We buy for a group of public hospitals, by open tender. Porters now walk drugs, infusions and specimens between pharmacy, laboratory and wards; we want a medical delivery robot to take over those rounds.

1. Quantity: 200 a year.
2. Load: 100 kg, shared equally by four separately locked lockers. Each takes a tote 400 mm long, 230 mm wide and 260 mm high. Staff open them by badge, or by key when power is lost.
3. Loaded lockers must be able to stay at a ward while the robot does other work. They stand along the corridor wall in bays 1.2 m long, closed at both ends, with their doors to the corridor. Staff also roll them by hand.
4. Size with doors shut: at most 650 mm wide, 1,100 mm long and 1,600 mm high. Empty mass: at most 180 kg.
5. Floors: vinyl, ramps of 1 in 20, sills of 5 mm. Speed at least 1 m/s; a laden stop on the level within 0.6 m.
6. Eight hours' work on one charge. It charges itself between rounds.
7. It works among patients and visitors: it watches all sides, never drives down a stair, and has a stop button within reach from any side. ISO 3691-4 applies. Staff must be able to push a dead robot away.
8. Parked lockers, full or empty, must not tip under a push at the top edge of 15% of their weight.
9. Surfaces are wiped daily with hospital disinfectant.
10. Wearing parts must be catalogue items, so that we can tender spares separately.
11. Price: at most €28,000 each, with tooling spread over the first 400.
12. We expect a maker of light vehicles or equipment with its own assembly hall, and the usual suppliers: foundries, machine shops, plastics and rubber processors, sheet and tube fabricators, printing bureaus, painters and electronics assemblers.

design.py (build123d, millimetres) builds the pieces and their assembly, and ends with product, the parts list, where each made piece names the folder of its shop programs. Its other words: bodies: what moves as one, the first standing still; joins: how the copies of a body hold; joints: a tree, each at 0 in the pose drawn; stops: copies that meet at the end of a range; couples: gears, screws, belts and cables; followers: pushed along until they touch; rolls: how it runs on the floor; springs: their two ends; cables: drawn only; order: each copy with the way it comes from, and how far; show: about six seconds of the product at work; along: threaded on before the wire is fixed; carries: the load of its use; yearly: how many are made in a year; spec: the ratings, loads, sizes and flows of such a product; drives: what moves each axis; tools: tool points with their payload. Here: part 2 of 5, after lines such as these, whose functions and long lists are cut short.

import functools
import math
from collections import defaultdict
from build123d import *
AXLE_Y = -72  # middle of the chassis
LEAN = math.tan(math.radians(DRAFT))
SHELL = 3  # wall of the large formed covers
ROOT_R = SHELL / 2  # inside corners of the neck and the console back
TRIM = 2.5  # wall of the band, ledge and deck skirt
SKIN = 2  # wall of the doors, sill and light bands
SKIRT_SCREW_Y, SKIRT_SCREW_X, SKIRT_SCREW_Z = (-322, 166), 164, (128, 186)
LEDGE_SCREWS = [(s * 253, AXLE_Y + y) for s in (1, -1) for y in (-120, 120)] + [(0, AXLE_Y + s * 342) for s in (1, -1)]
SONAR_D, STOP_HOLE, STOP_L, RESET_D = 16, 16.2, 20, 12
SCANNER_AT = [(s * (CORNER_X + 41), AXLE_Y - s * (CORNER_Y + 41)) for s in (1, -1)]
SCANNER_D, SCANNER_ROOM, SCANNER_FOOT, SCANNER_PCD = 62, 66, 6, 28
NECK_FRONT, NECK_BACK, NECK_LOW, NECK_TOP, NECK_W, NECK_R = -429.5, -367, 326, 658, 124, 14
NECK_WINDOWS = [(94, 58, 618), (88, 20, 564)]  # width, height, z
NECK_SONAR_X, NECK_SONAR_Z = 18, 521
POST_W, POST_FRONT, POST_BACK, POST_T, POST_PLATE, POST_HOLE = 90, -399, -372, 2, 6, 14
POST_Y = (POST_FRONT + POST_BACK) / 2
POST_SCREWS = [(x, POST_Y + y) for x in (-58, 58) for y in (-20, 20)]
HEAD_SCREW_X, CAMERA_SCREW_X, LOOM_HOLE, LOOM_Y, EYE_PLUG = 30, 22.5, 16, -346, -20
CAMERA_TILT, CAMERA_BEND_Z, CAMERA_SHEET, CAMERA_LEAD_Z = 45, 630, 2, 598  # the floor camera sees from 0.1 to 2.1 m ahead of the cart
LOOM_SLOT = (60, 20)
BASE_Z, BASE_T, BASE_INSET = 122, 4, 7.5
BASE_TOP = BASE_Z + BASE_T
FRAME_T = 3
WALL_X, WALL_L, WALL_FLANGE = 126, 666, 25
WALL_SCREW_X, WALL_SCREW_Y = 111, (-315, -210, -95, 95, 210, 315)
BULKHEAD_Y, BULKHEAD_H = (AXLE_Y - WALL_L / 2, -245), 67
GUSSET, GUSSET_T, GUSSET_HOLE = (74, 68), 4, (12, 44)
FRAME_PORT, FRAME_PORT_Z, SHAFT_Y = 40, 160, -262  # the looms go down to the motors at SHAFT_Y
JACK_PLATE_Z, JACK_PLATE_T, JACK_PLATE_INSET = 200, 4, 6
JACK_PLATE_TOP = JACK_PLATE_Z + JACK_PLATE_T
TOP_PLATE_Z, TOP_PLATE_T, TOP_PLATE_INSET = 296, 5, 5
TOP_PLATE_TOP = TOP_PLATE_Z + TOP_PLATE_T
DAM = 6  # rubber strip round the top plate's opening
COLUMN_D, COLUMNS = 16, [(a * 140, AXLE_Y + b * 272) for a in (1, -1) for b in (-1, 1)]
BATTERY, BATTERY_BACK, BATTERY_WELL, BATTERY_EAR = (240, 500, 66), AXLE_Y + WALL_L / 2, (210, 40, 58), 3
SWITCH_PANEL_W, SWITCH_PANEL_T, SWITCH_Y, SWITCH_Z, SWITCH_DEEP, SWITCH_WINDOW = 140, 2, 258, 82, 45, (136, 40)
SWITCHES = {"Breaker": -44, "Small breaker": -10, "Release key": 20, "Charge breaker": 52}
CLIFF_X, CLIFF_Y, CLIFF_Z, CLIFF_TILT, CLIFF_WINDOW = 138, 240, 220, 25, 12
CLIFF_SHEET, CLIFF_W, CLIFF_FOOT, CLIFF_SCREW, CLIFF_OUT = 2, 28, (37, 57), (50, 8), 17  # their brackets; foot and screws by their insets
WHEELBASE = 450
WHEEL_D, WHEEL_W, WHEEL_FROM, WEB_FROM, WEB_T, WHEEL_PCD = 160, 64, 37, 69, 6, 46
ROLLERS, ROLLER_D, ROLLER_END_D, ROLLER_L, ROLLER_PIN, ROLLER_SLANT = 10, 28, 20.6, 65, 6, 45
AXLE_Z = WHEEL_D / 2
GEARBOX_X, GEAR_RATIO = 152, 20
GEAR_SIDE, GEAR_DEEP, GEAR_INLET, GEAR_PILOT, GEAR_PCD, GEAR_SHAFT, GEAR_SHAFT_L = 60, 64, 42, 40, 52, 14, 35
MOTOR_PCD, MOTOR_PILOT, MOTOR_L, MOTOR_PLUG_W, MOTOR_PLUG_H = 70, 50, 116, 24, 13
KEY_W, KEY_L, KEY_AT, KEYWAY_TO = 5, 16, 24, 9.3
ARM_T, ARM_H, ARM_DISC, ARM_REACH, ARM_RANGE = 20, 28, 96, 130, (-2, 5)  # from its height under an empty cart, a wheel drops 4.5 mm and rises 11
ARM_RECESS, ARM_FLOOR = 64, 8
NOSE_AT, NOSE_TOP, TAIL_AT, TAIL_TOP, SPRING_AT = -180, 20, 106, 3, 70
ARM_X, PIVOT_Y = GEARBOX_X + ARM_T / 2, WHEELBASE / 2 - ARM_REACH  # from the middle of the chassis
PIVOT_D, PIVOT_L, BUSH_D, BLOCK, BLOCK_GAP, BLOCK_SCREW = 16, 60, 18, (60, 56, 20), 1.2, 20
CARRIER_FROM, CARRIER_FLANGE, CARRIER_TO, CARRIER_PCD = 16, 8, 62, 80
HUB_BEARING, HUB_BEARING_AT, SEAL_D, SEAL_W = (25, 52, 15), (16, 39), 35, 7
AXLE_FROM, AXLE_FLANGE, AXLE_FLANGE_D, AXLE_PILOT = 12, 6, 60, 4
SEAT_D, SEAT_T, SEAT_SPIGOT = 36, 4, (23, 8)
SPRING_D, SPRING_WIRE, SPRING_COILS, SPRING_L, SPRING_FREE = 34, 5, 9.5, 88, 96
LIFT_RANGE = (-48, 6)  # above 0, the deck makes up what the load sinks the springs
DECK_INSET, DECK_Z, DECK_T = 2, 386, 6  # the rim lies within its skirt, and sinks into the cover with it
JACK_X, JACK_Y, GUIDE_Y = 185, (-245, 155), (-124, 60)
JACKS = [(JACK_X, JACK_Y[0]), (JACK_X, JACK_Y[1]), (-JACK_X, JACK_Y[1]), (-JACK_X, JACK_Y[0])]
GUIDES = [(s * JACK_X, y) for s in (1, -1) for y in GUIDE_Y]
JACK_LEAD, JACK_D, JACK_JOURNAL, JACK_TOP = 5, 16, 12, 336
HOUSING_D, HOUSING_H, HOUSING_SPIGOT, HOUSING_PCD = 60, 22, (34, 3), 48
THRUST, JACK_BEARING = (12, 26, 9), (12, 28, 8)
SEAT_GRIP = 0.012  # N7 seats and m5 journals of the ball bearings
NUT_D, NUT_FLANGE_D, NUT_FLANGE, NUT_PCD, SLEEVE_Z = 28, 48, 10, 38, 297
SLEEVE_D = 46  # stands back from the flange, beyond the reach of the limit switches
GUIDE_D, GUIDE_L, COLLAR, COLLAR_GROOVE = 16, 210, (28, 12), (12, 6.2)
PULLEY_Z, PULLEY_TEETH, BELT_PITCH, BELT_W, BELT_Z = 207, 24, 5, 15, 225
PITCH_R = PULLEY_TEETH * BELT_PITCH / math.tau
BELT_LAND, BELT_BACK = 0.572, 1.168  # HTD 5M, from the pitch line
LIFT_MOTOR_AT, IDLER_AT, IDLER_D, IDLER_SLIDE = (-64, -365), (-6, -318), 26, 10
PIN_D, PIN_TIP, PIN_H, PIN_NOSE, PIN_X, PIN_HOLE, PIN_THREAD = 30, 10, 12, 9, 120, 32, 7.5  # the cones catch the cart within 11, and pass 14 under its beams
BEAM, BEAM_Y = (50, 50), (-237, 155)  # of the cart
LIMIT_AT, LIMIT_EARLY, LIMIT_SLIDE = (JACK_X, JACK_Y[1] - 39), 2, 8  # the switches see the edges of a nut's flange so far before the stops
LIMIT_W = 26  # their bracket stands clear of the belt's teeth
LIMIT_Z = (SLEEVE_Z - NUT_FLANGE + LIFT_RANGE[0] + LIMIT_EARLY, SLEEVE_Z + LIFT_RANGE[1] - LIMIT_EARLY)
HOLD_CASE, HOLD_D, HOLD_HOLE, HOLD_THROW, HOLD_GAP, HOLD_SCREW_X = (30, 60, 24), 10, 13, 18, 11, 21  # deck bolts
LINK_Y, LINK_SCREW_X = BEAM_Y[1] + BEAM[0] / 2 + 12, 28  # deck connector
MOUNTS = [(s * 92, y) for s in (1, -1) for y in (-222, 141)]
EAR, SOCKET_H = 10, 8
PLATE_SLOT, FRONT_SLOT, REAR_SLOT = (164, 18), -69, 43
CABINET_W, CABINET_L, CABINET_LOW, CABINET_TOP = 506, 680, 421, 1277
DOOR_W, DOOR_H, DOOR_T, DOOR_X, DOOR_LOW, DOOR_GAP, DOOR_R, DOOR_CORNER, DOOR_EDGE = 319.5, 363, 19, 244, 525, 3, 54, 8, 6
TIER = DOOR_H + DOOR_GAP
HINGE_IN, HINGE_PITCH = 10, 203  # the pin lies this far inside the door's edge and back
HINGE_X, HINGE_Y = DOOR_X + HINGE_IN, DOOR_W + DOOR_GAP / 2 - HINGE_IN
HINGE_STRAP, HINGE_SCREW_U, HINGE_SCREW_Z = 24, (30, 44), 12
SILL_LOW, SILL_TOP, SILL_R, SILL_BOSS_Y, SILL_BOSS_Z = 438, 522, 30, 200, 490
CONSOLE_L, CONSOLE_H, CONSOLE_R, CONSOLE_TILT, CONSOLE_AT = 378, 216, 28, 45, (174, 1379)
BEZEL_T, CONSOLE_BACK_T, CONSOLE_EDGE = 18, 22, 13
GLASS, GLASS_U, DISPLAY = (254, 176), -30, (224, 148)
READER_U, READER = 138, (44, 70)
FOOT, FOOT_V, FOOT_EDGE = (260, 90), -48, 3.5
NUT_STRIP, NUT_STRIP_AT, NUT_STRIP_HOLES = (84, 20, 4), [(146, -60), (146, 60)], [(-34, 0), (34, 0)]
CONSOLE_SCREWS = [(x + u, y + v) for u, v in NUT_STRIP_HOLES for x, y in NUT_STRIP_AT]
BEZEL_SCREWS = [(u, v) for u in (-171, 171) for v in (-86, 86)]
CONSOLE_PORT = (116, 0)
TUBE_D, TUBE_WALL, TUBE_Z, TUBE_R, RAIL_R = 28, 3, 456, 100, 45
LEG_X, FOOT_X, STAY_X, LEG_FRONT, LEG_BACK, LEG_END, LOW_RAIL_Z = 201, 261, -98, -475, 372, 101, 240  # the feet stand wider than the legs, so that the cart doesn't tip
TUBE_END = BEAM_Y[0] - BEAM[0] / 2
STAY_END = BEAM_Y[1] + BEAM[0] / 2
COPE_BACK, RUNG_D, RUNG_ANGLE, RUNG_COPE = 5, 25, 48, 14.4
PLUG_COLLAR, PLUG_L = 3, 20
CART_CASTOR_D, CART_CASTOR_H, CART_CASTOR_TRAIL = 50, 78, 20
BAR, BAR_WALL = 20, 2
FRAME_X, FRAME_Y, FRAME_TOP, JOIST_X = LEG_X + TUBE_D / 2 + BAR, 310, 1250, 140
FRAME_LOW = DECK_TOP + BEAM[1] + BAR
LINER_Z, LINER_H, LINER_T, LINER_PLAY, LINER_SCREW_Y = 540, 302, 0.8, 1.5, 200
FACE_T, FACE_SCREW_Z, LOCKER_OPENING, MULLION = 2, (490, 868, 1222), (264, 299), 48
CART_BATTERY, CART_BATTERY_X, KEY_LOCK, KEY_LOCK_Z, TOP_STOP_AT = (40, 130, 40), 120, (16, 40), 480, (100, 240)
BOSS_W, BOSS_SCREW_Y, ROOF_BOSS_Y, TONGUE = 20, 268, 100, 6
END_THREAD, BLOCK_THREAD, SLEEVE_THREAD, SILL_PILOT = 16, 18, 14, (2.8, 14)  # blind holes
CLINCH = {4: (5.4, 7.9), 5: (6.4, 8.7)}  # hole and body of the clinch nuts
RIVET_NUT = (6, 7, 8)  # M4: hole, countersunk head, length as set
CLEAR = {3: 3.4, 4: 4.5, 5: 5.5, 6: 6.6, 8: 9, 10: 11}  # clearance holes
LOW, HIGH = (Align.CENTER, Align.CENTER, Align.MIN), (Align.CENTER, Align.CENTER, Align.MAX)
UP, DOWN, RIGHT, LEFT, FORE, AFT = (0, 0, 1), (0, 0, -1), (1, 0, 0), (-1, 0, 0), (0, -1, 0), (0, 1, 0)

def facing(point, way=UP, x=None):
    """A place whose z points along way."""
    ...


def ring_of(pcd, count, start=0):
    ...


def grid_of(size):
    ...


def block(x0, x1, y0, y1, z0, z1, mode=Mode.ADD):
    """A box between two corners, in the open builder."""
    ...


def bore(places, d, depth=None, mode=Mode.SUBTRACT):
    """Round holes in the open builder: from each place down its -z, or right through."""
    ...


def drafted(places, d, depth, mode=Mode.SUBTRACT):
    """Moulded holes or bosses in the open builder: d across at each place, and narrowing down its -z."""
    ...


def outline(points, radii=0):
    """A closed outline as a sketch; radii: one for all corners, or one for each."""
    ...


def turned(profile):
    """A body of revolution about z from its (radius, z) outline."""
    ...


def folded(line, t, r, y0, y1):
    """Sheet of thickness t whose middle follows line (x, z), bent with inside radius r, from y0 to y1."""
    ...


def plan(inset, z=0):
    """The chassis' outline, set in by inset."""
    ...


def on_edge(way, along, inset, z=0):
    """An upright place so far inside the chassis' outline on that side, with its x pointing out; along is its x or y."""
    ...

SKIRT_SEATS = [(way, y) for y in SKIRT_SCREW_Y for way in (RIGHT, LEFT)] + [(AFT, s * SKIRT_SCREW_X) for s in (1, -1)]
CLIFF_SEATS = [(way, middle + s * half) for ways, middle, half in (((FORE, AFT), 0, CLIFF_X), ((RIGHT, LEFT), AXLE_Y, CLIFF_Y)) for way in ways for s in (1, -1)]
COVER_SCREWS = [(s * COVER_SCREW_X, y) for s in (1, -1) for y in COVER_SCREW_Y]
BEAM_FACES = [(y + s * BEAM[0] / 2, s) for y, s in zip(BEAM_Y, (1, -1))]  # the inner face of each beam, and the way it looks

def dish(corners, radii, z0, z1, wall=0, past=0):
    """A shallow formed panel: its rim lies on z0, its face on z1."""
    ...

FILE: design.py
def sill_body(wall=0, past=0):
    half = HINGE_Y + HINGE_IN
    return dish(((-half, SILL_LOW), (half, SILL_TOP)), [SILL_R, SILL_R, DOOR_CORNER, DOOR_CORNER], 0, DOOR_T, wall, past)


def make_sill():
    with BuildPart() as part:
        add(sill_body())
        add(sill_body(SKIN, 1), mode=Mode.SUBTRACT)
    return part.part


# ======== Console. Its own x runs along the cabinet, y up the slope and z out of the screen.

TILT = math.radians(CONSOLE_TILT)
CONSOLE = facing((CONSOLE_AT[0], 0, CONSOLE_AT[1]), (math.sin(TILT), 0, math.cos(TILT)), AFT)


def pan(size, r, z0, z1, wall=0, at=(0, 0)):
    """A drafted box with round corners, from its mouth z0 to its outer face z1."""
    floor = z1 - math.copysign(wall, z1 - z0)
    with BuildPart() as body:
        for z in (z0, floor):
            inset = wall + abs(z - z0) * LEAN
            with BuildSketch(Plane.XY.offset(z)):
                with Locations(at):
                    RectangleRounded(size[0] - 2 * inset, size[1] - 2 * inset, r - inset)
        loft(ruled=True)
    return body.part


def console_half(z0, z1, wall=0):
    """Half of the housing from the seam z0 to its outer face z1."""
    with BuildPart() as body:
        add(pan((CONSOLE_L, CONSOLE_H), CONSOLE_R, z0, z1, wall))
        fillet(body.edges().group_by(Axis.Z)[-1 if z1 > z0 else 0], CONSOLE_EDGE - wall)
    return body.part


def make_console_bezel():
    with BuildPart() as part:
        add(console_half(-BEZEL_T, 0))
        add(console_half(-BEZEL_T, 0, SHELL), mode=Mode.SUBTRACT)
        drafted([(*p, -2) for p in BEZEL_SCREWS], 8, BEZEL_T - 2, Mode.ADD)
        drafted([facing((*p, -BEZEL_T), DOWN) for p in BEZEL_SCREWS], 2.8, BEZEL_T - SHELL)
        for less, depth in ((-0.6, 1.5), (14, SHELL)):  # the glass is bonded into a rebate
            with BuildSketch():
                with Locations((GLASS_U, 0)):
                    RectangleRounded(GLASS[0] - less, GLASS[1] - less, 2)
            extrude(amount=-depth, mode=Mode.SUBTRACT)
        with BuildSketch():  # the badge is held here
            with Locations((READER_U, 0)):
                RectangleRounded(*READER, 6)
        extrude(amount=-0.8, mode=Mode.SUBTRACT)
    return part.part


CONSOLE_DEEP, BOSS_FLOOR = BEZEL_T + CONSOLE_BACK_T, 4
FOOT_SCREWS, FOOT_PORT = ([CONSOLE.inverse() * facing((*p, CABINET_TOP), DOWN) for p in points] for points in (CONSOLE_SCREWS, [CONSOLE_PORT]))


def console_foot(wall=0):
    """The wedge between the housing and the roof."""
    sole = Plane(CONSOLE.inverse() * Pos(0, 0, CABINET_TOP + wall))
    with BuildPart() as body:
        add(pan(FOOT, 12, (2 * SHELL if wall else 1) - CONSOLE_DEEP, -CONSOLE_H, wall, (0, FOOT_V)))
        split(bisect_by=sole)
        fillet(body.faces().sort_by(Axis(sole.origin, sole.z_dir))[0].edges(), ROOT_R if wall else FOOT_EDGE)
    return body.part


def make_console_back():
    with BuildPart() as part:
        add(console_half(-BEZEL_T, -CONSOLE_DEEP))
        add(console_foot())
        fillet(part.edges(Select.NEW), ROOT_R)
        add(console_half(-BEZEL_T, -CONSOLE_DEEP, SHELL), mode=Mode.SUBTRACT)
        add(console_foot(SHELL), mode=Mode.SUBTRACT)
        bore(FOOT_SCREWS, CLEAR[5], 5)
        bore(FOOT_PORT, LOOM_HOLE, 5)
        drafted([facing((*p, 2 - CONSOLE_DEEP), DOWN) for p in BEZEL_SCREWS], 12.5, CONSOLE_BACK_T - 2, Mode.ADD)
        bore(BEZEL_SCREWS, 4)
        drafted([facing((*p, -CONSOLE_DEEP), DOWN) for p in BEZEL_SCREWS], 8, CONSOLE_BACK_T - BOSS_FLOOR)
    return part.part


def make_nut_strip():
    """Bonded into the console's foot."""
    with BuildPart() as part:
        with BuildSketch():
            RectangleRounded(*NUT_STRIP[:2], 3)
        extrude(amount=NUT_STRIP[2])
        bore(NUT_STRIP_HOLES, 5)
    return part.part


def make_touch_glass():
    """Front glass and case of the bought panel computer."""
    with BuildPart() as part:
        with BuildSketch():
            RectangleRounded(*GLASS, 2)
        extrude(amount=-1.5)
        with Locations((0, 0, -1.5)):
            Box(GLASS[0] - 16, GLASS[1] - 16, 22, align=HIGH)
        Box(DISPLAY[0] + 2, DISPLAY[1] + 2, 1, align=HIGH, mode=Mode.SUBTRACT)
    return part.part


def make_display():
    with BuildPart() as part:
        Box(*DISPLAY, 1, align=HIGH)
    return part.part


def make_card_reader():
    with BuildPart() as part:
        Box(*READER, 8, align=HIGH)
        fillet(part.edges().filter_by(Axis.Z), 4)
    return part.part


# ======== Cart tubes, in the robot's axes with x = 0 on the legs and the stay, and y = 0 on the rails and the rung


def bent_tube(points, radius, d=TUBE_D):
    with BuildPart() as part:
        with BuildLine() as path:
            FilletPolyline(*points, radius=radius) if len(points) > 2 else Line(*points)
        with BuildSketch(Plane(points[0], z_dir=Vector(points[1]) - Vector(points[0]))):
            Circle(d / 2)
            Circle(d / 2 - TUBE_WALL, mode=Mode.SUBTRACT)
        sweep(path=path.line)
    return part.part


def coped(tube, places, d=TUBE_D):
    with BuildPart() as part:
        add(tube)
        with Locations(*places):
            Cylinder(d / 2, 2 * TUBE_D, mode=Mode.SUBTRACT)
    return part.part


LONG_LEG = [(0, LEG_FRONT, LOW_RAIL_Z + COPE_BACK), (0, LEG_FRONT, TUBE_Z), (0, LEG_BACK, TUBE_Z), (0, LEG_BACK, LOW_RAIL_Z + COPE_BACK)]
REAR_LEG = [(0, TUBE_END, TUBE_Z), *LONG_LEG[2:]]
STAY = [(0, LEG_FRONT, LOW_RAIL_Z + COPE_BACK), (0, LEG_FRONT, TUBE_Z), (0, STAY_END, TUBE_Z)]
FOOT_RAIL = [(-FOOT_X, 0, LEG_END), (-FOOT_X, 0, LOW_RAIL_Z), (FOOT_X, 0, LOW_RAIL_Z), (FOOT_X, 0, LEG_END)]
RUNG_SPAN = LEG_X + STAY_X


def make_long_leg():
    return coped(bent_tube(LONG_LEG, TUBE_R), [facing((0, y, LOW_RAIL_Z), RIGHT) for y in (LEG_FRONT, LEG_BACK)])


def make_rear_leg():
    return coped(bent_tube(REAR_LEG, TUBE_R), [facing((0, LEG_BACK, LOW_RAIL_Z), RIGHT)])


def make_stay():
    return coped(bent_tube(STAY, TUBE_R), [facing((0, LEG_FRONT, LOW_RAIL_Z), RIGHT)])


def make_foot_rail():
    """Joins the legs at one end of the cart, and bends down into two feet outside them."""
    return bent_tube(FOOT_RAIL, RAIL_R)


def make_rung():
    return coped(bent_tube([(s * (RUNG_SPAN / 2 - COPE_BACK), 0, 0) for s in (-1, 1)], 0, RUNG_D), [(s * RUNG_SPAN / 2, 0) for s in (-1, 1)], 2 * RUNG_COPE)


# ======== Base frame


def quartered(points):
    """Points that count from the middle of the chassis, at all four wheels."""
    return [(a * x, AXLE_Y + b * y) for a in (1, -1) for b in (-1, 1) for x, y in points]


def make_base_plate():
    wheel_bay = [(141, -44), (183, -44), (183, -84), (259, -84), (259, 92), (141, 92)]  # y from the axle
    gear_bay = (GEARBOX_X - GEAR_DEEP, WHEELBASE / 2 + 12)
    with BuildPart() as part:
        with BuildSketch():
            add(plan(BASE_INSET))
            for a, b in grid_of((2, 2)):
                add(outline([(a * x, AXLE_Y + b * (WHEELBASE / 2 + y)) for x, y in wheel_bay], [3, 3, 3, 3, 30, 3]), mode=Mode.SUBTRACT)
            for y, w, h in ((LIFT_MOTOR_AT[1] + 6, 198, GEAR_SIDE + 20), (AXLE_Y, 190, 120), (AXLE_Y + 210, 190, 160), (BATTERY_BACK + 30, BATTERY_WELL[0], 60)):
                with Locations((0, y)):
                    RectangleRounded(w, h, 5, mode=Mode.SUBTRACT)
            with Locations((0, SHAFT_Y)):
                SlotOverall(*PLATE_SLOT, mode=Mode.SUBTRACT)
            with Locations(*quartered([gear_bay])):  # the gearboxes rise into these
                RectangleRounded(GEAR_SIDE + 4, 48, 3, mode=Mode.SUBTRACT)
            for way, at in SKIRT_SEATS:  # the skirt brackets pass here
                with Locations(on_edge(way, at, BASE_INSET)):
                    RectangleRounded(6, BRACKET_W + 6, 2, mode=Mode.SUBTRACT)
        extrude(amount=BASE_T)
        bore(BLOCK_SCREWS, CLEAR[8])
        bore(LEDGE_SCREWS, 12)  # the driver's way
    return part.part


BLOCK_X = [ARM_X + s * (ARM_T + BLOCK[2] + 2 * BLOCK_GAP) / 2 for s in (-1, 1)]
BLOCK_SCREWS = quartered([(x, PIVOT_Y + a * BLOCK_SCREW) for x in BLOCK_X for a in (1, -1)])
WALL_LINE = [(WALL_X - FRAME_T / 2, BASE_TOP), (WALL_X - FRAME_T / 2, JACK_PLATE_Z - FRAME_T / 2), (WALL_X - WALL_FLANGE, JACK_PLATE_Z - FRAME_T / 2)]
SWITCH_LINE = [(SWITCH_Y - SWITCH_DEEP - 12, SWITCH_Z - 28), (SWITCH_Y - SWITCH_PANEL_T / 2, SWITCH_Z - 28), (SWITCH_Y - SWITCH_PANEL_T / 2, BASE_Z)]
BRACKET_FOOT, BRACKET_W, BRACKET_H, BRACKET_T = 26, 18, 80, 4
BRACKET_LINE = [(-BRACKET_H * LEAN - BRACKET_T / 2, -BRACKET_H), (-BRACKET_T / 2 * (1 + LEAN), -BRACKET_T / 2), (-BRACKET_FOOT, -BRACKET_T / 2)]


def make_frame_wall():
    with BuildPart() as part:
        add(folded(WALL_LINE, FRAME_T, FRAME_T, -WALL_L / 2, WALL_L / 2))
        with BuildSketch(Plane.YZ):
            with Locations(*[(s * y, FRAME_PORT_Z) for s in (1, -1) for y in (40, 150, 212, 274)]):
                Circle(FRAME_PORT / 2)
        extrude(amount=2 * WALL_X, mode=Mode.SUBTRACT)
        bore([(WALL_SCREW_X, y) for y in WALL_SCREW_Y], CLINCH[5][0])
    return part.part


def make_bulkhead():
    with BuildPart() as part:
        with BuildSketch():
            Rectangle(2 * (WALL_X - FRAME_T), BULKHEAD_H, align=(Align.CENTER, Align.MIN))
            with Locations((0, FRAME_PORT_Z - BASE_TOP)), GridLocations(85, 0, 3, 1):
                Circle(FRAME_PORT / 2, mode=Mode.SUBTRACT)
        extrude(amount=FRAME_T)
    return part.part


def make_gusset():
    """Ties the base plate to a wall, over a pivot or a buffer; the rear two take the battery's screws."""
    w, h = GUSSET
    with BuildPart() as part:
        with BuildSketch():
            add(outline([(0, 0), (w, 0), (w, 10), (24, h), (0, h)], [0, 0, 4, 4, 0]))
        extrude(amount=GUSSET_T / 2, both=True)
        bore([GUSSET_HOLE], 5)
    return part.part


def make_switch_panel():
    """Hangs behind the rear skirt's window, and its floor keeps splashes off; its own x points aft."""
    with BuildPart() as part:
        add(folded(SWITCH_LINE, SWITCH_PANEL_T, SWITCH_PANEL_T, -SWITCH_PANEL_W / 2, SWITCH_PANEL_W / 2))
        for name, x in SWITCHES.items():
            bore([facing((0, -x, SWITCH_Z), RIGHT)], STOP_HOLE if name == "Release key" else 12.3)
    return part.part


def make_skirt_bracket():
    """Hangs under the jack plate, and leans with the skirt."""
    with BuildPart() as part:
        add(folded(BRACKET_LINE, BRACKET_T, BRACKET_T, -BRACKET_W / 2, BRACKET_W / 2))
        bore(BRACKET_HOLES, 4, 2 * BRACKET_T)
    return part.part


BRACKET_HOLES = [facing(((z - JACK_PLATE_Z) * LEAN, 0, z - JACK_PLATE_Z + SHELL * LEAN), (1, 0, -LEAN)) * Pos(0, 0, 1) for z in SKIRT_SCREW_Z]
WALL_SCREWS = [(s * WALL_SCREW_X, AXLE_Y + y) for s in (1, -1) for y in WALL_SCREW_Y]
HOUSING_SCREWS = [(x + a, y + b) for x, y in JACKS for a, b in ring_of(HOUSING_PCD, 3, 90)]
BUSH_SCREWS = [(x + a, y + b) for x, y in GUIDES for a, b in ring_of(NUT_PCD, 4, 45)]
LIFT_GEAR_SCREWS = [(LIFT_MOTOR_AT[0] + a, LIFT_MOTOR_AT[1] + b) for a, b in ring_of(GEAR_PCD, 4, 45)]
SCANNER_SCREWS = [(x + a, y + b) for x, y in SCANNER_AT for a, b in ring_of(SCANNER_PCD, 3, 90)]
SPRING_RODS = quartered([(ARM_X, WHEELBASE / 2 + SPRING_AT)])
LIMIT_FOOT = (-26, (-7, 7))
LIMIT_SCREWS = [(LIMIT_AT[0] + x, LIMIT_AT[1] + LIMIT_FOOT[0]) for x in LIMIT_FOOT[1]]
CLIFF_HOLES = [(-CLIFF_SCREW[0], s * CLIFF_SCREW[1]) for s in (1, -1)]
CLIFF_SCREWS = [tuple((on_edge(way, at, 0) * Pos(*hole)).position)[:2] for way, at in CLIFF_SEATS for hole in CLIFF_HOLES]
JACK_PLATE_OPENINGS = [(0, -130, 160, 150), (0, 60, 160, 150)] + [(s * 226, AXLE_Y, 30, 130) for s in (1, -1)] + [(70, -384, 40, 20), (0, 238, 120, 30)]


def make_jack_plate():
    with BuildPart() as part:
        with BuildSketch():
            add(plan(JACK_PLATE_INSET))
            for x, y, w, h in JACK_PLATE_OPENINGS:
                with Locations((x, y)):
                    RectangleRounded(w, h, 9, mode=Mode.SUBTRACT)
            with Locations((0, SHAFT_Y)):
                SlotOverall(*PLATE_SLOT, mode=Mode.SUBTRACT)
            with Locations(IDLER_AT):
                SlotCenterToCenter(IDLER_SLIDE, CLEAR[10], rotation=90, mode=Mode.SUBTRACT)
        extrude(amount=JACK_PLATE_T)
        bore(JACKS, HOUSING_SPIGOT[0] + 0.3)
        bore(GUIDES, NUT_D + 0.3)
        bore([LIFT_MOTOR_AT], GEAR_PILOT + 0.3)
        bore(WALL_SCREWS + HOUSING_SCREWS + LIFT_GEAR_SCREWS, CLEAR[5])
        bore(COLUMNS, CLEAR[6])
        bore(SPRING_RODS, CLEAR[8])
        bore(SCANNER_SCREWS + LEDGE_SCREWS, CLEAR[4])
        bore(SCANNER_AT, LOOM_HOLE)
        bore(BUSH_SCREWS + MOUNTS + LIMIT_SCREWS + CLIFF_SCREWS, 4)
    return part.part


CLIFF_SLOPE = Pos(-CLIFF_FOOT[0], 0, CLIFF_SHEET / 2) * Rot(0, 90 + CLIFF_TILT, 0)

CLIFF_RISE = -(CLIFF_SLOPE.inverse() * Pos(-TRIM, 0, CLIFF_Z - JACK_PLATE_TOP)).position.X  # from the bend to the line of sight
CLIFF_LINE = [(-CLIFF_FOOT[1], CLIFF_SHEET / 2), *[(p.X, p.Z) for p in ((CLIFF_SLOPE * Pos(-u, 0)).position for u in (0, CLIFF_RISE + 12))]]
CLIFF_SEAT = CLIFF_SLOPE * Pos(-CLIFF_RISE, 0, CLIFF_SHEET / 2)


def make_cliff_bracket():
    """Aims a cliff sensor down through its window; the origin is on the chassis' outline, and x points out."""
    with BuildPart() as part:
        add(folded(CLIFF_LINE, CLIFF_SHEET, CLIFF_SHEET, -CLIFF_W / 2, CLIFF_W / 2))
        bore(CLIFF_HOLES, CLEAR[4])
        bore([CLIFF_SEAT], 12.3, CLIFF_SHEET)
    return part.part


def make_column():
    height = TOP_PLATE_Z - JACK_PLATE_TOP
    with BuildPart() as part:
        Cylinder(COLUMN_D / 2, height, align=LOW)
        chamfer(part.edges().filter_by(GeomType.CIRCLE), 0.5)
        bore([(0, 0, height), facing((0, 0, 0), DOWN)], 6, END_THREAD)
    return part.part


def lift_opening(grow=0):
    with BuildSketch() as sketch:
        with Locations((0, sum(JACK_Y) / 2 - 5)):
            RectangleRounded(2 * (JACK_X + grow) + 54, JACK_Y[1] - JACK_Y[0] + 2 * grow + 72, 30 + grow)
    return sketch.sketch


def make_top_plate():
    """Ceiling of the laser slot; it carries the cover and the neck."""
    with BuildPart() as part:
        with BuildSketch():
            add(plan(TOP_PLATE_INSET))
            add(lift_opening(), mode=Mode.SUBTRACT)
            with Locations((0, LOOM_Y)):
                SlotOverall(*LOOM_SLOT, mode=Mode.SUBTRACT)  # the head's loom comes up here
        extrude(amount=TOP_PLATE_T)
        bore(COLUMNS, CLEAR[6])
        bore(POST_SCREWS, 5)
        bore(COVER_SCREWS, 4)
    return part.part


def make_drip_strip():
    """What runs down the deck skirt drains outward from it."""
    with BuildPart() as part:
        extrude(lift_opening(DAM + 1), DAM)
        extrude(lift_opening(1), DAM, mode=Mode.SUBTRACT)
    return part.part


def edge_trim(slot, t):
    """Rubber channel round a slot in a plate of thickness t."""
    length, width = slot
    with BuildPart() as part:
        for z, high, grow in ((-1.5, 1.5, 2), (0, t, 0), (t, 1.5, 2)):
            with BuildSketch(Plane.XY.offset(z)):
                SlotOverall(length + grow, width + grow)
                SlotOverall(length - 3, width - 3, mode=Mode.SUBTRACT)
            extrude(amount=high)
    return part.part


def make_cable_bush():
    r = LOOM_HOLE / 2 + 0.2
    return turned([(6.5, -6), (r - 0.6, -6), (r, -5), (r, 0), (r + 1, 0), (r + 1, 1.5), (6.5, 1.5)])


POST_LINE = [(s * (POST_W - POST_T) / 2, z) for s, z in ((-1, POST_BACK - POST_FRONT), (-1, POST_T / 2), (1, POST_T / 2), (1, POST_BACK - POST_FRONT))]
POST_LOW, POST_TOP = TOP_PLATE_TOP + POST_PLATE, NECK_TOP - SHELL - POST_PLATE


def make_neck_post():
    """A channel; its own y is the height."""
    with BuildPart() as part:
        add(folded(POST_LINE, POST_T, POST_T, POST_LOW, POST_TOP))
        bore([(s * CAMERA_SCREW_X, z) for s in (1, -1) for w, h, z in NECK_WINDOWS], CLEAR[3])
        bore([(0, CAMERA_LEAD_Z), (0, NECK_WINDOWS[1][2])] + [(s * NECK_SONAR_X, NECK_SONAR_Z) for s in (1, -1)], POST_HOLE)
    return part.part


CAMERA_SLOPE = Pos(CAMERA_SHEET / 2, 0, CAMERA_BEND_Z) * Rot(0, 90 + CAMERA_TILT, 0)
CAMERA_LINE = [(CAMERA_SHEET / 2, CAMERA_BEND_Z - 20), *[(p.X, p.Z) for p in ((CAMERA_SLOPE * Pos(-u, 0)).position for u in (0, 22))]]
CAMERA_SEAT = CAMERA_SLOPE * Pos(-13, 0, CAMERA_SHEET / 2) * Rot(0, 0, 90)
CAMERA_TAPS = [facing((CAMERA_SHEET, s * CAMERA_SCREW_X, NECK_WINDOWS[0][2]), RIGHT) for s in (1, -1)]


def make_camera_bracket():
    """Tilts the floor camera down behind the large window; its own x points ahead from the post."""
    with BuildPart() as part:
        add(folded(CAMERA_LINE, CAMERA_SHEET, CAMERA_SHEET, -30, 30))
        bore(CAMERA_TAPS, 3, CAMERA_SHEET)
        bore([CAMERA_SEAT * Pos(s * CAMERA_SCREW_X, 0) for s in (1, -1)], CLEAR[3], CAMERA_SHEET)
    return part.part


def make_grommet():
    r, lip = POST_HOLE / 2, POST_HOLE / 2 + 1
    return turned([(4, -POST_T - 1.5), (r, -POST_T - 1.5), (lip, -POST_T), (r, -POST_T), (r, 0), (lip, 0), (lip, 1.5), (4, 1.5)])


def make_post_foot():
    with BuildPart() as part:
        with BuildSketch():
            RectangleRounded(140, 56, 6)
        extrude(amount=POST_PLATE)
        bore([(x, y - POST_Y) for x, y in POST_SCREWS], CLEAR[5])
    return part.part


def make_post_cap():
    with BuildPart() as part:
        with BuildSketch():
            RectangleRounded(POST_W, POST_BACK - POST_FRONT, 2)
        extrude(amount=POST_PLATE)
        bore([(s * HEAD_SCREW_X, 0) for s in (1, -1)], 5)
        bore([(0, 0)], LOOM_HOLE)
    return part.part


def make_scanner_foot():
    with BuildPart() as part:
        Cylinder(22, SCANNER_FOOT, align=LOW)
        bore([(0, 0)], LOOM_HOLE)
        bore(ring_of(SCANNER_PCD, 3, 90), CLEAR[4])
    return part.part


# ======== Drives and suspension. The origin is on the axle at the gearbox's face; z points out, x to the arm's tail.

BUFFER_D, BUFFER_H, BUFFER_STUD = 20, 20, 8
ARM_TAPS = [((SPRING_AT, ARM_H / 2), 1, 8, 16), ((NOSE_AT, NOSE_TOP), 1, 6, 10), ((TAIL_AT, TAIL_TOP), 1, 6, 10), ((-ARM_REACH, -ARM_H / 2), -1, 6, 8)]  # place, face, thread, depth
ARM_RELIEF = 6.5


def arm_outline():
    half, nose, tail = ARM_H / 2, NOSE_AT - 12, TAIL_AT + 12
    bar = [(nose, -half), (tail, -half), (tail, TAIL_TOP), (TAIL_AT - 12, TAIL_TOP), (SPRING_AT + SEAT_D / 2, half), (-ARM_REACH - 16, half), (-ARM_REACH - 30, NOSE_TOP), (nose, NOSE_TOP)]
    with BuildSketch() as sketch:
        add(outline(bar, [2, 6, 2, 3, 3, 10, 10, 2]))
        Circle(ARM_DISC / 2)
        fillet([v for v in sketch.vertices() if abs(abs(v.Y) - half) < 0.01 and abs(v.X) < SPRING_AT - 10], ARM_RELIEF)
    return sketch.sketch


def make_left_arm():
    with BuildPart() as part:
        extrude(arm_outline(), ARM_T)
        bore([(0, 0)], GEAR_PILOT)
        bore([(0, 0, ARM_T)], ARM_RECESS, ARM_T - ARM_FLOOR)
        bore([(-ARM_REACH, 0)], PIVOT_D)
        chamfer([e for e in part.edges().filter_by(GeomType.CIRCLE) if e.is_closed and abs(e.center().Z - ARM_FLOOR) > 1], 0.5)
        bore(ring_of(GEAR_PCD, 4, 45), CLEAR[5])
        bore(ring_of(CARRIER_PCD, 6, 30), 6)
        for at, side, d, depth in ARM_TAPS:
            bore([facing((*at, ARM_T / 2), (0, side, 0))], d, depth)
    return part.part


def make_right_arm():
    with BuildPart() as part:
        add(mirror(make_left_arm(), Plane.XY, mode=Mode.PRIVATE))
    return part.part


def make_pivot_block():
    """The origin is on the pin, in the block's middle; y is up."""
    length, height, t = BLOCK
    top = BASE_Z - AXLE_Z
    with BuildPart() as part:
        with BuildSketch():
            add(outline([(-length / 2, top), (-length / 2, top - height), (length / 2, top - height), (length / 2, top)], [0, 8, 8, 0]))
        extrude(amount=t / 2, both=True)
        bore([(0, 0)], BUSH_D)
        chamfer([e for e in part.edges().filter_by(GeomType.CIRCLE) if abs(e.radius - BUSH_D / 2) < 0.01], 0.5)
        bore([facing((s * BLOCK_SCREW, top, 0), AFT) for s in (1, -1)], 8, BLOCK_THREAD)
    return part.part


PIVOT_PIN = [(0, -PIVOT_L / 2), (PIVOT_D / 2 - 1, -PIVOT_L / 2), (PIVOT_D / 2 - 0.02, 1 - PIVOT_L / 2), (PIVOT_D / 2 - 0.02, PIVOT_L / 2 - 1), (PIVOT_D / 2 - 1, PIVOT_L / 2), (0, PIVOT_L / 2)]


def make_pivot_pin():
    return turned(PIVOT_PIN)


def make_hub_carrier():
    seat, spigot, (inner, outer), width = (HUB_BEARING[1] - SEAT_GRIP) / 2, ARM_RECESS / 2 - 0.02, HUB_BEARING_AT, HUB_BEARING[2]
    with BuildPart() as part:
        add(turned([(seat + 0.5, CARRIER_FROM), (spigot - 0.5, CARRIER_FROM), (spigot, CARRIER_FROM + 0.5), (spigot, ARM_T), (ARM_DISC / 2, ARM_T), (ARM_DISC / 2, ARM_T + CARRIER_FLANGE),
                    (ARM_RECESS / 2, ARM_T + CARRIER_FLANGE), (ARM_RECESS / 2, CARRIER_TO - 1), (ARM_RECESS / 2 - 1, CARRIER_TO), (seat + 0.5, CARRIER_TO), (seat, CARRIER_TO - 0.5),
                    (seat, outer), (seat - 3, outer), (seat - 3, inner + width), (seat, inner + width), (seat, CARRIER_FROM + 0.5)]))
        bore(ring_of(CARRIER_PCD, 6, 30), CLEAR[6])
    return part.part


CIRCLIP_GROOVE = (23.9, 1.3)  # DIN 471, 25 x 1.2


def make_axle():
    journal, shoulder, flange = (HUB_BEARING[0] + SEAT_GRIP) / 2, HUB_BEARING_AT[1] + HUB_BEARING[2], WEB_FROM - AXLE_FLANGE
    groove, end = HUB_BEARING_AT[0], WEB_FROM + AXLE_PILOT
    with BuildPart() as part:
        add(turned([(GEAR_SHAFT / 2 + 0.5, AXLE_FROM), (journal - 0.5, AXLE_FROM), (journal, AXLE_FROM + 0.5), (journal, groove - CIRCLIP_GROOVE[1]), (CIRCLIP_GROOVE[0] / 2, groove - CIRCLIP_GROOVE[1]),
                    (CIRCLIP_GROOVE[0] / 2, groove), (journal, groove), (journal, shoulder), (SEAL_D / 2 - 1, shoulder), (SEAL_D / 2, shoulder + 1.5), (SEAL_D / 2, flange), (AXLE_FLANGE_D / 2, flange),
                    (AXLE_FLANGE_D / 2, WEB_FROM), (journal - 0.03, WEB_FROM), (journal - 0.03, end - 0.5), (journal - 0.5, end), (GEAR_SHAFT / 2, end), (GEAR_SHAFT / 2, AXLE_FROM + 0.5)]))
        block(0, KEYWAY_TO, -KEY_W / 2, KEY_W / 2, 0, end, Mode.SUBTRACT)  # keyway, DIN 6885
        bore(ring_of(WHEEL_PCD, 5), 6)
    return part.part


def roller_seats(hand):
    """hand: 1 for a left-hand wheel, -1 for a right-hand one."""
    return [Rot(0, 0, 90 + k * 360 / ROLLERS) * Pos((WHEEL_D - ROLLER_D) / 2, 0, WHEEL_FROM + WHEEL_W / 2) * Rot(hand * ROLLER_SLANT, 0, 0) for k in range(ROLLERS)]


def mecanum_hub(hand):
    """Drum, web and flanges of a bought mecanum wheel, with two lugs and a pin for each roller."""
    pilot, out, lug = HUB_BEARING[0] / 2, WHEEL_FROM + WHEEL_W, ROLLER_L / 2 + 0.3
    with BuildPart() as yoke:
        with BuildSketch(Plane.XY.offset(lug), Plane.XY.offset(-lug - 3)):
            Circle(5.5)
            Rectangle(22, 11, align=(Align.MAX, Align.CENTER))
        extrude(amount=3)
        Cylinder(ROLLER_PIN / 2, 2 * lug + 8)
    with BuildPart() as part:
        add(turned([(pilot + 0.5, WEB_FROM), (38, WEB_FROM), (38, WHEEL_FROM), (55, WHEEL_FROM), (55, WHEEL_FROM + 10), (43, WHEEL_FROM + 14), (43, out - 14), (55, out - 10), (55, out),
                    (38, out), (38, WEB_FROM + WEB_T), (pilot, WEB_FROM + WEB_T), (pilot, WEB_FROM + 0.5)]))
        with Locations(*roller_seats(hand)):
            add(yoke.part)
        bore(ring_of(WHEEL_PCD, 5), CLEAR[6])
    return part.part


def make_roller():
    """Its barrel keeps the wheel round from one roller to the next."""
    hole, end, half = ROLLER_PIN / 2 + 0.05, ROLLER_END_D / 2, ROLLER_L / 2
    with BuildPart() as part:
        with BuildSketch(Plane.XZ):
            with BuildLine():
                ThreePointArc((end, -half), (ROLLER_D / 2, 0), (end, half))
                Polyline((end, half), (hole, half), (hole, -half), (end, -half))
            make_face()
        revolve(axis=Axis.Z)
    return part.part


def make_spring_seat():
    spigot, top = SEAT_SPIGOT[0] / 2, SEAT_T + SEAT_SPIGOT[1]
    return turned([(4, 0), (SEAT_D / 2, 0), (SEAT_D / 2, SEAT_T), (spigot, SEAT_T), (spigot, top - 1), (spigot - 1, top), (4, top)])


def make_spring():
    with BuildPart() as part:
        Cylinder(SPRING_D / 2, SPRING_L, align=LOW)
        bore([(0, 0)], SPRING_D - 2 * SPRING_WIRE)
    return part.part


def make_buffer():
    """Rubber stop on an M6 stud."""
    with BuildPart() as part:
        Cylinder(BUFFER_D / 2, BUFFER_H, align=LOW)
        Cylinder(3, BUFFER_STUD, align=HIGH)
    return part.part


# Gearbox: output along z, input along x. Motor: shaft along z, plug toward y.
INLET = facing((GEAR_INLET, 0, -GEAR_DEEP), LEFT, AFT)
MOTOR_SHAFT_L, KEY_FLOOR = 28, GEAR_SHAFT / 2 - 3


def key_seat(at):
    """Cuts the seat of a 5 x 5 key on the +x side of a 14 mm shaft."""
    with BuildSketch(Plane.YZ.offset(KEY_FLOOR)) as seat:
        with Locations((0, at)):
            SlotOverall(KEY_L, KEY_W - 0.02, rotation=90)  # P9
    extrude(seat.sketch, KEY_W, mode=Mode.SUBTRACT)


def make_gearbox_case():
    with BuildPart() as part:
        with BuildSketch(Plane.YZ.offset(-GEAR_SIDE / 2)):
            with Locations((0, -GEAR_DEEP)):
                RectangleRounded(GEAR_SIDE, GEAR_SIDE, 4)
        extrude(amount=GEAR_SIDE / 2 + GEAR_INLET)
        Cylinder(GEAR_SIDE / 2 - 0.2, GEAR_DEEP - GEAR_SIDE / 2 + 1, align=HIGH)
        Cylinder(GEAR_PILOT / 2 - 0.02, 3, align=LOW)
        bore([(0, 0, 3)], GEAR_SHAFT + 0.1, 30)
        bore([(0, 0, -20)], 30.2, 68)
        bore([(*p, 0) for p in ring_of(GEAR_PCD, 4, 45)], 5, 12)
        mouth = INLET * Rot(180, 0, 0)
        bore([mouth], MOTOR_PILOT, 3.5)
        bore([mouth], 24.1, 30)
        bore([mouth * Pos(0, 0, -14)], 28.1, 8)
        bore([mouth * Pos(*p) for p in ring_of(MOTOR_PCD, 4, 45)], 5, 11)
    return part.part


def make_gearbox_output():
    with BuildPart() as part:
        bore([(0, 0, GEAR_SHAFT_L)], GEAR_SHAFT - 0.02, GEAR_SHAFT_L + 21, Mode.ADD)
        chamfer(part.edges().sort_by(Axis.Z)[-1], 0.5)
        bore([(0, 0, -20.1)], 28, 67.8, Mode.ADD)
        key_seat(KEY_AT)
    return part.part


def make_gearbox_input():
    """The keyed hub that takes the motor's shaft."""
    with BuildPart() as part:
        with Locations((0, 0, 4)):
            Cylinder(12, 23.5, align=LOW)
        bore([(0, 0, 21.95)], 28, 7.9, Mode.ADD)
        bore([(0, 0, MOTOR_SHAFT_L - 2)], GEAR_SHAFT, 30)
        block(0, KEYWAY_TO, -KEY_W / 2, KEY_W / 2, 0, MOTOR_SHAFT_L - 2, Mode.SUBTRACT)
    return part.part


def motor(length):
    """Flange, stator, brake and encoder cap of a 60 mm servo motor."""
    with BuildPart() as part:
        with BuildSketch():
            RectangleRounded(GEAR_SIDE, GEAR_SIDE, 4)
        extrude(amount=-7)
        for z0, z1, side in ((7, length - 54, GEAR_SIDE), (length - 54, length - 52, GEAR_SIDE - 3), (length - 52, length - 22, GEAR_SIDE), (length - 22, length, GEAR_SIDE - 6)):
            with BuildSketch(Plane.XY.offset(-z0)):
                RectangleRounded(side, side, 4)
                with Locations(*grid_of((GEAR_SIDE, GEAR_SIDE))):
                    RectangleRounded(22, 22, 5, mode=Mode.SUBTRACT)
            extrude(amount=z0 - z1)
        Cylinder(MOTOR_PILOT / 2 - 0.02, 3, align=LOW)
        block(-MOTOR_PLUG_W / 2, MOTOR_PLUG_W / 2, GEAR_SIDE / 2 - 4, GEAR_SIDE / 2 + MOTOR_PLUG_H, 12 - length, 40 - length)  # plug for power, brake and encoder
        bore(ring_of(MOTOR_PCD, 4, 45), CLEAR[5])
        bore([(0, 0, 3)], GEAR_SHAFT + 0.1, length - 8)
        bore([(0, 0, -14)], 32, length - 72)
    return part.part


def rotor(length):
    with BuildPart() as part:
        bore([(0, 0, MOTOR_SHAFT_L - 3)], GEAR_SHAFT, length + MOTOR_SHAFT_L - 16, Mode.ADD)
        bore([(0, 0, -14.1)], 31, length - 72.2, Mode.ADD)
        block(0, GEAR_SHAFT / 2 + 2, -KEY_W / 2, KEY_W / 2, 6, 6 + KEY_L)  # its key
    return part.part


def make_key():
    with BuildPart() as part:
        with BuildSketch(Plane.YZ.offset(KEY_FLOOR)):
            SlotOverall(KEY_L, KEY_W, rotation=90)
        extrude(amount=KEY_W)
    return part.part


def inner_ring(size, land):
    r, w = size[0] / 2, size[2]
    return turned([(r, 0.4), (r + 0.4, 0), (land / 2, 0), (land / 2, w), (r + 0.4, w), (r, w - 0.4)])


def outer_ring(size, land):
    r, out, face, w = land / 2 + 0.05, size[1] / 2, size[1] / 2 - 0.16 * (size[1] - size[0]), size[2]
    return turned([(r, 0.3), (face, 0.3), (face, 0), (out - 0.4, 0), (out, 0.4), (out, w - 0.4), (out - 0.4, w), (face, w), (face, w - 0.3), (r, w - 0.3)])


def make_shaft_seal():
    r, out = SEAL_D / 2, HUB_BEARING[1] / 2
    return turned([(out - 1.5, 0), (out, 0), (out, SEAL_W), (r + 1.5, SEAL_W), (r, 2.5), (r, 2), (r + 2.5, 1.5), (r + 2.5, SEAL_W - 1.5), (out - 1.5, SEAL_W - 1.5)])


def make_circlip():
    with BuildPart() as part:
        with Locations((0.7, 0)):
            Cylinder(CIRCLIP_GROOVE[0] / 2 + 2.3, 1.2, align=HIGH)
        bore([(-13.6, s * 3) for s in (1, -1)], 5, 1.2, Mode.ADD)
        bore([(-14.2, s * 3) for s in (1, -1)], 2)
        bore([(0, 0)], CIRCLIP_GROOVE[0])
        block(-20, 0, -0.7, 0.7, -2, 2, Mode.SUBTRACT)
    return part.part


def make_pivot_bush():
    r = PIVOT_D / 2 + 0.03
    return turned([(r, 1), (12, 1), (12, 0), (BUSH_D / 2, 0), (BUSH_D / 2, -15.2), (BUSH_D / 2 - 0.4, -16), (r, -16)])


# The cart's castor hangs from z = 0, and its wheel trails toward +y.
FORK_TOP, FORK_T, FORK_RACE, FORK_GAP, FORK_PIN, CART_CASTOR_W = -11, 2, 36, 29, 6, 25
PEDAL_AT, PEDAL_PIN, PEDAL_SWING, SHOE_ANGLE = (0, 22, -20), 4, 15, 35


def make_cart_castor_head():
    with BuildPart() as part:
        bore([(0, 0, 0)], FORK_RACE, 6.9, Mode.ADD)
        fillet(part.edges().sort_by(Axis.Z)[-1], 3)
        Cylinder(5, 15, align=LOW)
        bore([(0, 0, 0)], 12, FORK_T + 0.2 - FORK_TOP, Mode.ADD)  # king pin, riveted under the fork
        bore([(0, 0, FORK_TOP - FORK_T - 0.1)], 17, 2, Mode.ADD)
    return part.part


def cart_castor_fork(braked=False):
    axle, half = CART_CASTOR_D / 2 - CART_CASTOR_H, FORK_GAP / 2 + FORK_T
    with BuildPart() as part:
        with BuildSketch(Plane.YZ):
            with Locations((CART_CASTOR_TRAIL, axle)):
                Circle(8)
            with Locations((0, FORK_TOP - FORK_T / 2)):
                Rectangle(2 * half, FORK_T)
            if braked:
                with Locations(PEDAL_AT[1:]):
                    Circle(5)
            make_hull()
        extrude(amount=half, both=True)
        block(-FORK_GAP / 2, FORK_GAP / 2, -CART_CASTOR_D, CART_CASTOR_D, -CART_CASTOR_H, FORK_TOP - FORK_T, Mode.SUBTRACT)
        bore([(0, 0, FORK_TOP + 4)], FORK_RACE, 4 + FORK_T, Mode.ADD)
        bore([facing((half, CART_CASTOR_TRAIL, axle), RIGHT)], FORK_PIN, 2 * half, Mode.ADD)
        bore([facing((s * (half + 3), CART_CASTOR_TRAIL, axle), (s, 0, 0)) for s in (1, -1)], 10, 3, Mode.ADD)
        bore([(0, 0, FORK_TOP + 4)], 12.2, 4 + FORK_T)
        if braked:
            bore([facing((half, *PEDAL_AT[1:]), RIGHT)], PEDAL_PIN, 2 * half, Mode.ADD)
    return part.part


def make_brake_pedal():
    """About its pin. Trodden down, it sets its shoe on the tyre."""
    axle = Vector(CART_CASTOR_TRAIL, CART_CASTOR_D / 2 - CART_CASTOR_H) - Vector(*PEDAL_AT[1:])
    shoe = (axle + Vector(0, CART_CASTOR_D / 2 + 5).rotate(Axis.Z, -SHOE_ANGLE)).rotate(Axis.Z, PEDAL_SWING)
    with BuildPart() as part:
        with BuildSketch(Plane.YZ):
            Circle(4)
            Rectangle(36, 3, align=(Align.MIN, Align.CENTER))
            with Locations(shoe):
                Circle(5)
            Circle(PEDAL_PIN / 2 + 0.05, mode=Mode.SUBTRACT)
        extrude(amount=FORK_GAP / 2 - 0.05, both=True)
    return part.part


def make_cart_castor_wheel():
    r, w, hub = CART_CASTOR_D / 2, CART_CASTOR_W / 2, FORK_GAP / 2 - 0.2
    half = [(FORK_PIN / 2 + 0.05, hub), (7, hub), (7, w / 2), (r - 7, w / 2), (r - 7, w), (r, w)]
    with BuildPart() as part:
        with BuildSketch(Plane.XZ):
            add(outline(half + [(a, -b) for a, b in half[::-1]], [0] * 5 + [3.5] * 2 + [0] * 5))
        revolve(axis=Axis.Z)
    return part.part


# ======== Lift

HOUSING_LOW = JACK_PLATE_Z - HOUSING_H
THRUST_Z = JACK_PLATE_Z - THRUST[2]
PULLEY_H, PULLEY_HUB = 28, 8


def make_jack_housing():
    """The origin is where it bears under the jack plate."""
    spigot, top = HOUSING_SPIGOT[0] / 2, HOUSING_SPIGOT[1]
    upper, lower, shoulder = THRUST[1] / 2 + 0.05, (JACK_BEARING[1] - SEAT_GRIP) / 2, JACK_BEARING[2] - HOUSING_H
    with BuildPart() as part:
        add(turned([(lower + 0.5, -HOUSING_H), (HOUSING_D / 2 - 1, -HOUSING_H), (HOUSING_D / 2, 1 - HOUSING_H), (HOUSING_D / 2, 0), (spigot, 0), (spigot, top - 0.5), (spigot - 0.5, top), (upper + 0.5, top),
                    (upper, top - 0.5), (upper, -THRUST[2]), (10, -THRUST[2]), (10, shoulder), (lower, shoulder), (lower, 0.5 - HOUSING_H)]))
        bore(ring_of(HOUSING_PCD, 3, 90), 5)
    return part.part


SLEEVE_H = DECK_Z - SLEEVE_Z


def make_nut_sleeve():
    r, out = NUT_D / 2 + 0.05, SLEEVE_D / 2
    with BuildPart() as part:
        add(turned([(r + 0.5, 0), (out - 0.5, 0), (out, 0.5), (out, SLEEVE_H - 0.5), (out - 0.5, SLEEVE_H), (r + 0.5, SLEEVE_H), (r, SLEEVE_H - 0.5), (r, 0.5)]))
        bore([facing((*p, 0), DOWN) for p in ring_of(NUT_PCD, 4, 45)] + [(*p, SLEEVE_H) for p in ring_of(NUT_PCD, 2, 45)], 5, SLEEVE_THREAD)
    return part.part


def collar_heights():
    """Undersides of the collars above and below a ball bush, which meet it at the ends of the lift's travel."""
    low = JACK_PLATE_Z - LINEAR_FT
    return low + LINEAR_L - LIFT_RANGE[0], low - COLLAR[1] - LIFT_RANGE[1]


def make_guide_post():
    """The set screws of the stop collars stand in its grooves."""
    r, root, half = GUIDE_D / 2, COLLAR_GROOVE[0] / 2, COLLAR_GROOVE[1] / 2
    grooves = [p for z in sorted(z + COLLAR[1] / 2 - DECK_Z for z in collar_heights()) for p in ((r, z - half), (root, z - half), (root, z + half), (r, z + half))]
    with BuildPart() as part:
        add(turned([(0, -GUIDE_L), (r - 1, -GUIDE_L), (r, 1 - GUIDE_L), *grooves, (r, -0.5), (r - 0.5, 0), (0, 0)]))
        bore([(0, 0, 0)], 6, END_THREAD)
    return part.part


def make_stop_collar():
    with BuildPart() as part:
        add(sleeve(GUIDE_D, *COLLAR))
        bore([facing((0, COLLAR[0] / 2, COLLAR[1] / 2), AFT)], 6, COLLAR[0] / 2)
    return part.part


def make_locating_pin():
    with BuildPart() as part:
        add(turned([(0, 0), (PIN_D / 2, 0), (PIN_D / 2, PIN_H - PIN_NOSE), (PIN_TIP / 2, PIN_H), (0, PIN_H)]))
        bore([facing((0, 0, 0), DOWN)], 6, PIN_THREAD)
    return part.part


IDLER = (10, IDLER_D, 18)
IDLER_SPACER = BELT_Z - IDLER[2] / 2 - JACK_PLATE_TOP


def make_idler_spacer():
    return turned([(5.1, 0), (11, 0), (11, IDLER_SPACER - 2), (7.5, IDLER_SPACER - 2), (7.5, IDLER_SPACER), (5.1, IDLER_SPACER)])


LIMIT_LINE = [(-34, FRAME_T / 2), (FRAME_T / 2, FRAME_T / 2), (FRAME_T / 2, LIMIT_Z[1] - JACK_PLATE_TOP + 16)]


def make_limit_bracket():
    with BuildPart() as part:
        add(folded(LIMIT_LINE, FRAME_T, FRAME_T, -LIMIT_W / 2, LIMIT_W / 2))
        bore([(LIMIT_FOOT[0], y) for y in LIMIT_FOOT[1]], CLEAR[4])
        with BuildSketch(Plane.YZ):
            with Locations(*[(0, z - JACK_PLATE_TOP) for z in LIMIT_Z]):
                SlotCenterToCenter(LIMIT_SLIDE, 12.5, rotation=90)
        extrude(amount=FRAME_T, mode=Mode.SUBTRACT)
    return part.part


def make_ball_screw():
    end = HOUSING_LOW - 8
    with BuildPart() as part:
        add(turned([(0, end), (JACK_JOURNAL / 2, end), (JACK_JOURNAL / 2, JACK_PLATE_Z), (GEAR_SHAFT / 2 - 0.01, JACK_PLATE_Z), (GEAR_SHAFT / 2 - 0.01, PULLEY_Z + PULLEY_H), (JACK_D / 2, PULLEY_Z + PULLEY_H),
                    (JACK_D / 2, JACK_TOP - 1), (JACK_D / 2 - 1, JACK_TOP), (0, JACK_TOP)]))
        key_seat(JACK_PLATE_Z + KEY_AT)
    return part.part


def make_ball_nut():
    r = JACK_D / 2 + 0.05
    with BuildPart() as part:
        add(turned([(r, -NUT_FLANGE), (NUT_FLANGE_D / 2, -NUT_FLANGE), (NUT_FLANGE_D / 2, 0), (NUT_D / 2, 0), (NUT_D / 2, 32), (r, 32)]))
        bore(ring_of(NUT_PCD, 4, 45), CLEAR[5])
    return part.part


def make_pulley():
    r = PITCH_R - BELT_LAND
    with BuildPart() as part:
        add(turned([(GEAR_SHAFT / 2, 0), (13.5, 0), (13.5, PULLEY_HUB), (21, PULLEY_HUB), (21, PULLEY_HUB + 1.5), (r, PULLEY_HUB + 1.5), (r, PULLEY_H - 1.5), (21, PULLEY_H - 1.5), (21, PULLEY_H), (GEAR_SHAFT / 2, PULLEY_H)]))
        with BuildSketch(Plane.XY.offset(PULLEY_HUB + 1.5)):
            with PolarLocations(r, PULLEY_TEETH):
                SlotOverall(4.32, 3.05)
        extrude(amount=PULLEY_H - PULLEY_HUB - 3, mode=Mode.SUBTRACT)
        block(0, KEYWAY_TO, -KEY_W / 2, KEY_W / 2, 0, PULLEY_H, Mode.SUBTRACT)
        bore([facing((0, 14, PULLEY_HUB / 2), AFT)], 5, 10)
    return part.part


def belt_run(off):
    """The belt's way round the pulleys and the idler, off outside its pitch line."""
    wheels = [(Vector(*p), PITCH_R + off) for p in (*JACKS, LIFT_MOTOR_AT)] + [(Vector(*IDLER_AT), -IDLER_D / 2 - BELT_BACK + off)]
    spans = []
    for (a, ra), (b, rb) in zip(wheels, wheels[1:] + wheels[:1]):
        out = (b - a).normalized().rotate(Axis.Z, -math.degrees(math.acos((ra - rb) / (b - a).length)))
        spans.append((a + out * ra, b + out * rb))
    with BuildLine() as run:
        for (a, b), (c, d) in zip(spans, spans[1:] + spans[:1]):
            Line(a, b)
            TangentArc(b, c, tangent=b - a)
    return run.wire()


def make_belt():
    with BuildPart() as part:
        extrude(Face(belt_run(BELT_BACK), [belt_run(-BELT_LAND)]), BELT_W / 2, both=True)
    return part.part


# ======== Cabinet frame and lockers

def on_tube(way, z):
    """A place on that side of a square tube along z."""
    return facing((way[0] * BAR / 2, way[1] * BAR / 2, z), way)


# Seats of the rivet nuts. A post's +y side faces the lockers.
LINER_SEATS = [on_tube(AFT, s * LINER_SCREW_Y) for s in (1, -1)]
HINGE_SEATS = [on_tube(FORE, DOOR_LOW + DOOR_H / 2 + tier * TIER + a * HINGE_PITCH / 2 + b * HINGE_SCREW_Z) for tier in (0, 1) for a in (1, -1) for b in (1, -1)]
PANEL_SEATS = {s: [on_tube((s, 0, 0), z) for z in FACE_SCREW_Z] for s in (1, -1)}
POST_SEATS = HINGE_SEATS + PANEL_SEATS[1] + PANEL_SEATS[-1]
BOSS_SEATS, ROOF_SEATS = ([on_tube(way, s * y) for s in (1, -1)] for way, y in ((FORE, BOSS_SCREW_Y), (LEFT, ROOF_BOSS_Y)))
BEAM_LINK_V = 3
LINK_SEATS = [facing((-BEAM[0] / 2, BEAM_LINK_V, s * LINK_SCREW_X), LEFT) for s in (1, -1)]
CART_BATTERY_SEATS = [facing((-BEAM[0] / 2, 0, CART_BATTERY_X + s * (CART_BATTERY[1] + EAR) / 2), LEFT) for s in (1, -1)]
BEAM_HOLES = [(facing((0, -BEAM[1] / 2, PIN_X), FORE), PIN_HOLE), (facing((BEAM[0] / 2, (HOLD_CASE[2] - BEAM[1]) / 2, 0), RIGHT), HOLD_HOLE)]

def box_tube(z0, z1, seats=(), size=(BAR, BAR)):
    with BuildPart() as part:
        with BuildSketch(Plane.XY.offset(z0)):
            RectangleRounded(*size, BAR_WALL + 0.5)
            RectangleRounded(size[0] - 2 * BAR_WALL, size[1] - 2 * BAR_WALL, 0.5, mode=Mode.SUBTRACT)
        extrude(amount=z1 - z0)
        if seats:
            with Locations(*seats):
                CounterSinkHole(RIVET_NUT[0] / 2, RIVET_NUT[1] / 2, 2 * BAR_WALL, 90)
    return part.part


def make_beam():
    """Stands on the deck; a locating pin enters it from below, and a deck bolt from the side."""
    with BuildPart() as part:
        add(box_tube(-FRAME_X, FRAME_X, LINK_SEATS + CART_BATTERY_SEATS, BEAM))
        for place, d in BEAM_HOLES:
            bore([place], d, 2 * BAR_WALL)
    return part.part


def make_stop_bar():
    return box_tube(BEAM_FACES[0][0], BEAM_FACES[1][0])


def make_frame_post():
    return box_tube(FRAME_LOW, FRAME_TOP, POST_SEATS)


def make_side_rail():
    return box_tube(-FRAME_Y, FRAME_Y)


def make_end_rail():
    return box_tube(BAR - FRAME_X, FRAME_X - BAR)


def make_joist():
    return box_tube(BAR - FRAME_Y, FRAME_Y - BAR, BOSS_SEATS + ROOF_SEATS + LINER_SEATS)


def make_shelf_rail():
    """Under the loading edge and the middle of a liner's floor."""
    return box_tube(BAR - FRAME_Y, FRAME_Y - BAR)


def make_castor_plug():
    r = TUBE_D / 2 - TUBE_WALL - 0.1
    return turned([(5, -PLUG_COLLAR), (TUBE_D / 2, -PLUG_COLLAR), (TUBE_D / 2, 0), (r, 0), (r, PLUG_L - 1), (r - 1, PLUG_L), (5, PLUG_L)])


LINER_HALF, LINER_R = FRAME_Y - BAR - LINER_PLAY, 1
LINER_LINE = [(s * (LINER_HALF - LINER_T / 2), z) for s, z in ((-1, LINER_H), (-1, LINER_T / 2), (1, LINER_T / 2), (1, LINER_H))]
LID_LINE = [(FRAME_X, LINER_H - LINER_T / 2), (LINER_T / 2 - FRAME_X, LINER_H - LINER_T / 2), (LINER_T / 2 - FRAME_X, LINER_T)]


def make_liner():
    """Floor and sides of a tier; its own x runs along the cabinet."""
    with BuildPart() as part:
        add(folded(LINER_LINE, LINER_T, LINER_R, -FRAME_X, FRAME_X))
        bore(grid_of((2 * LINER_SCREW_Y, 2 * JOIST_X)), CLEAR[5])
    return part.part
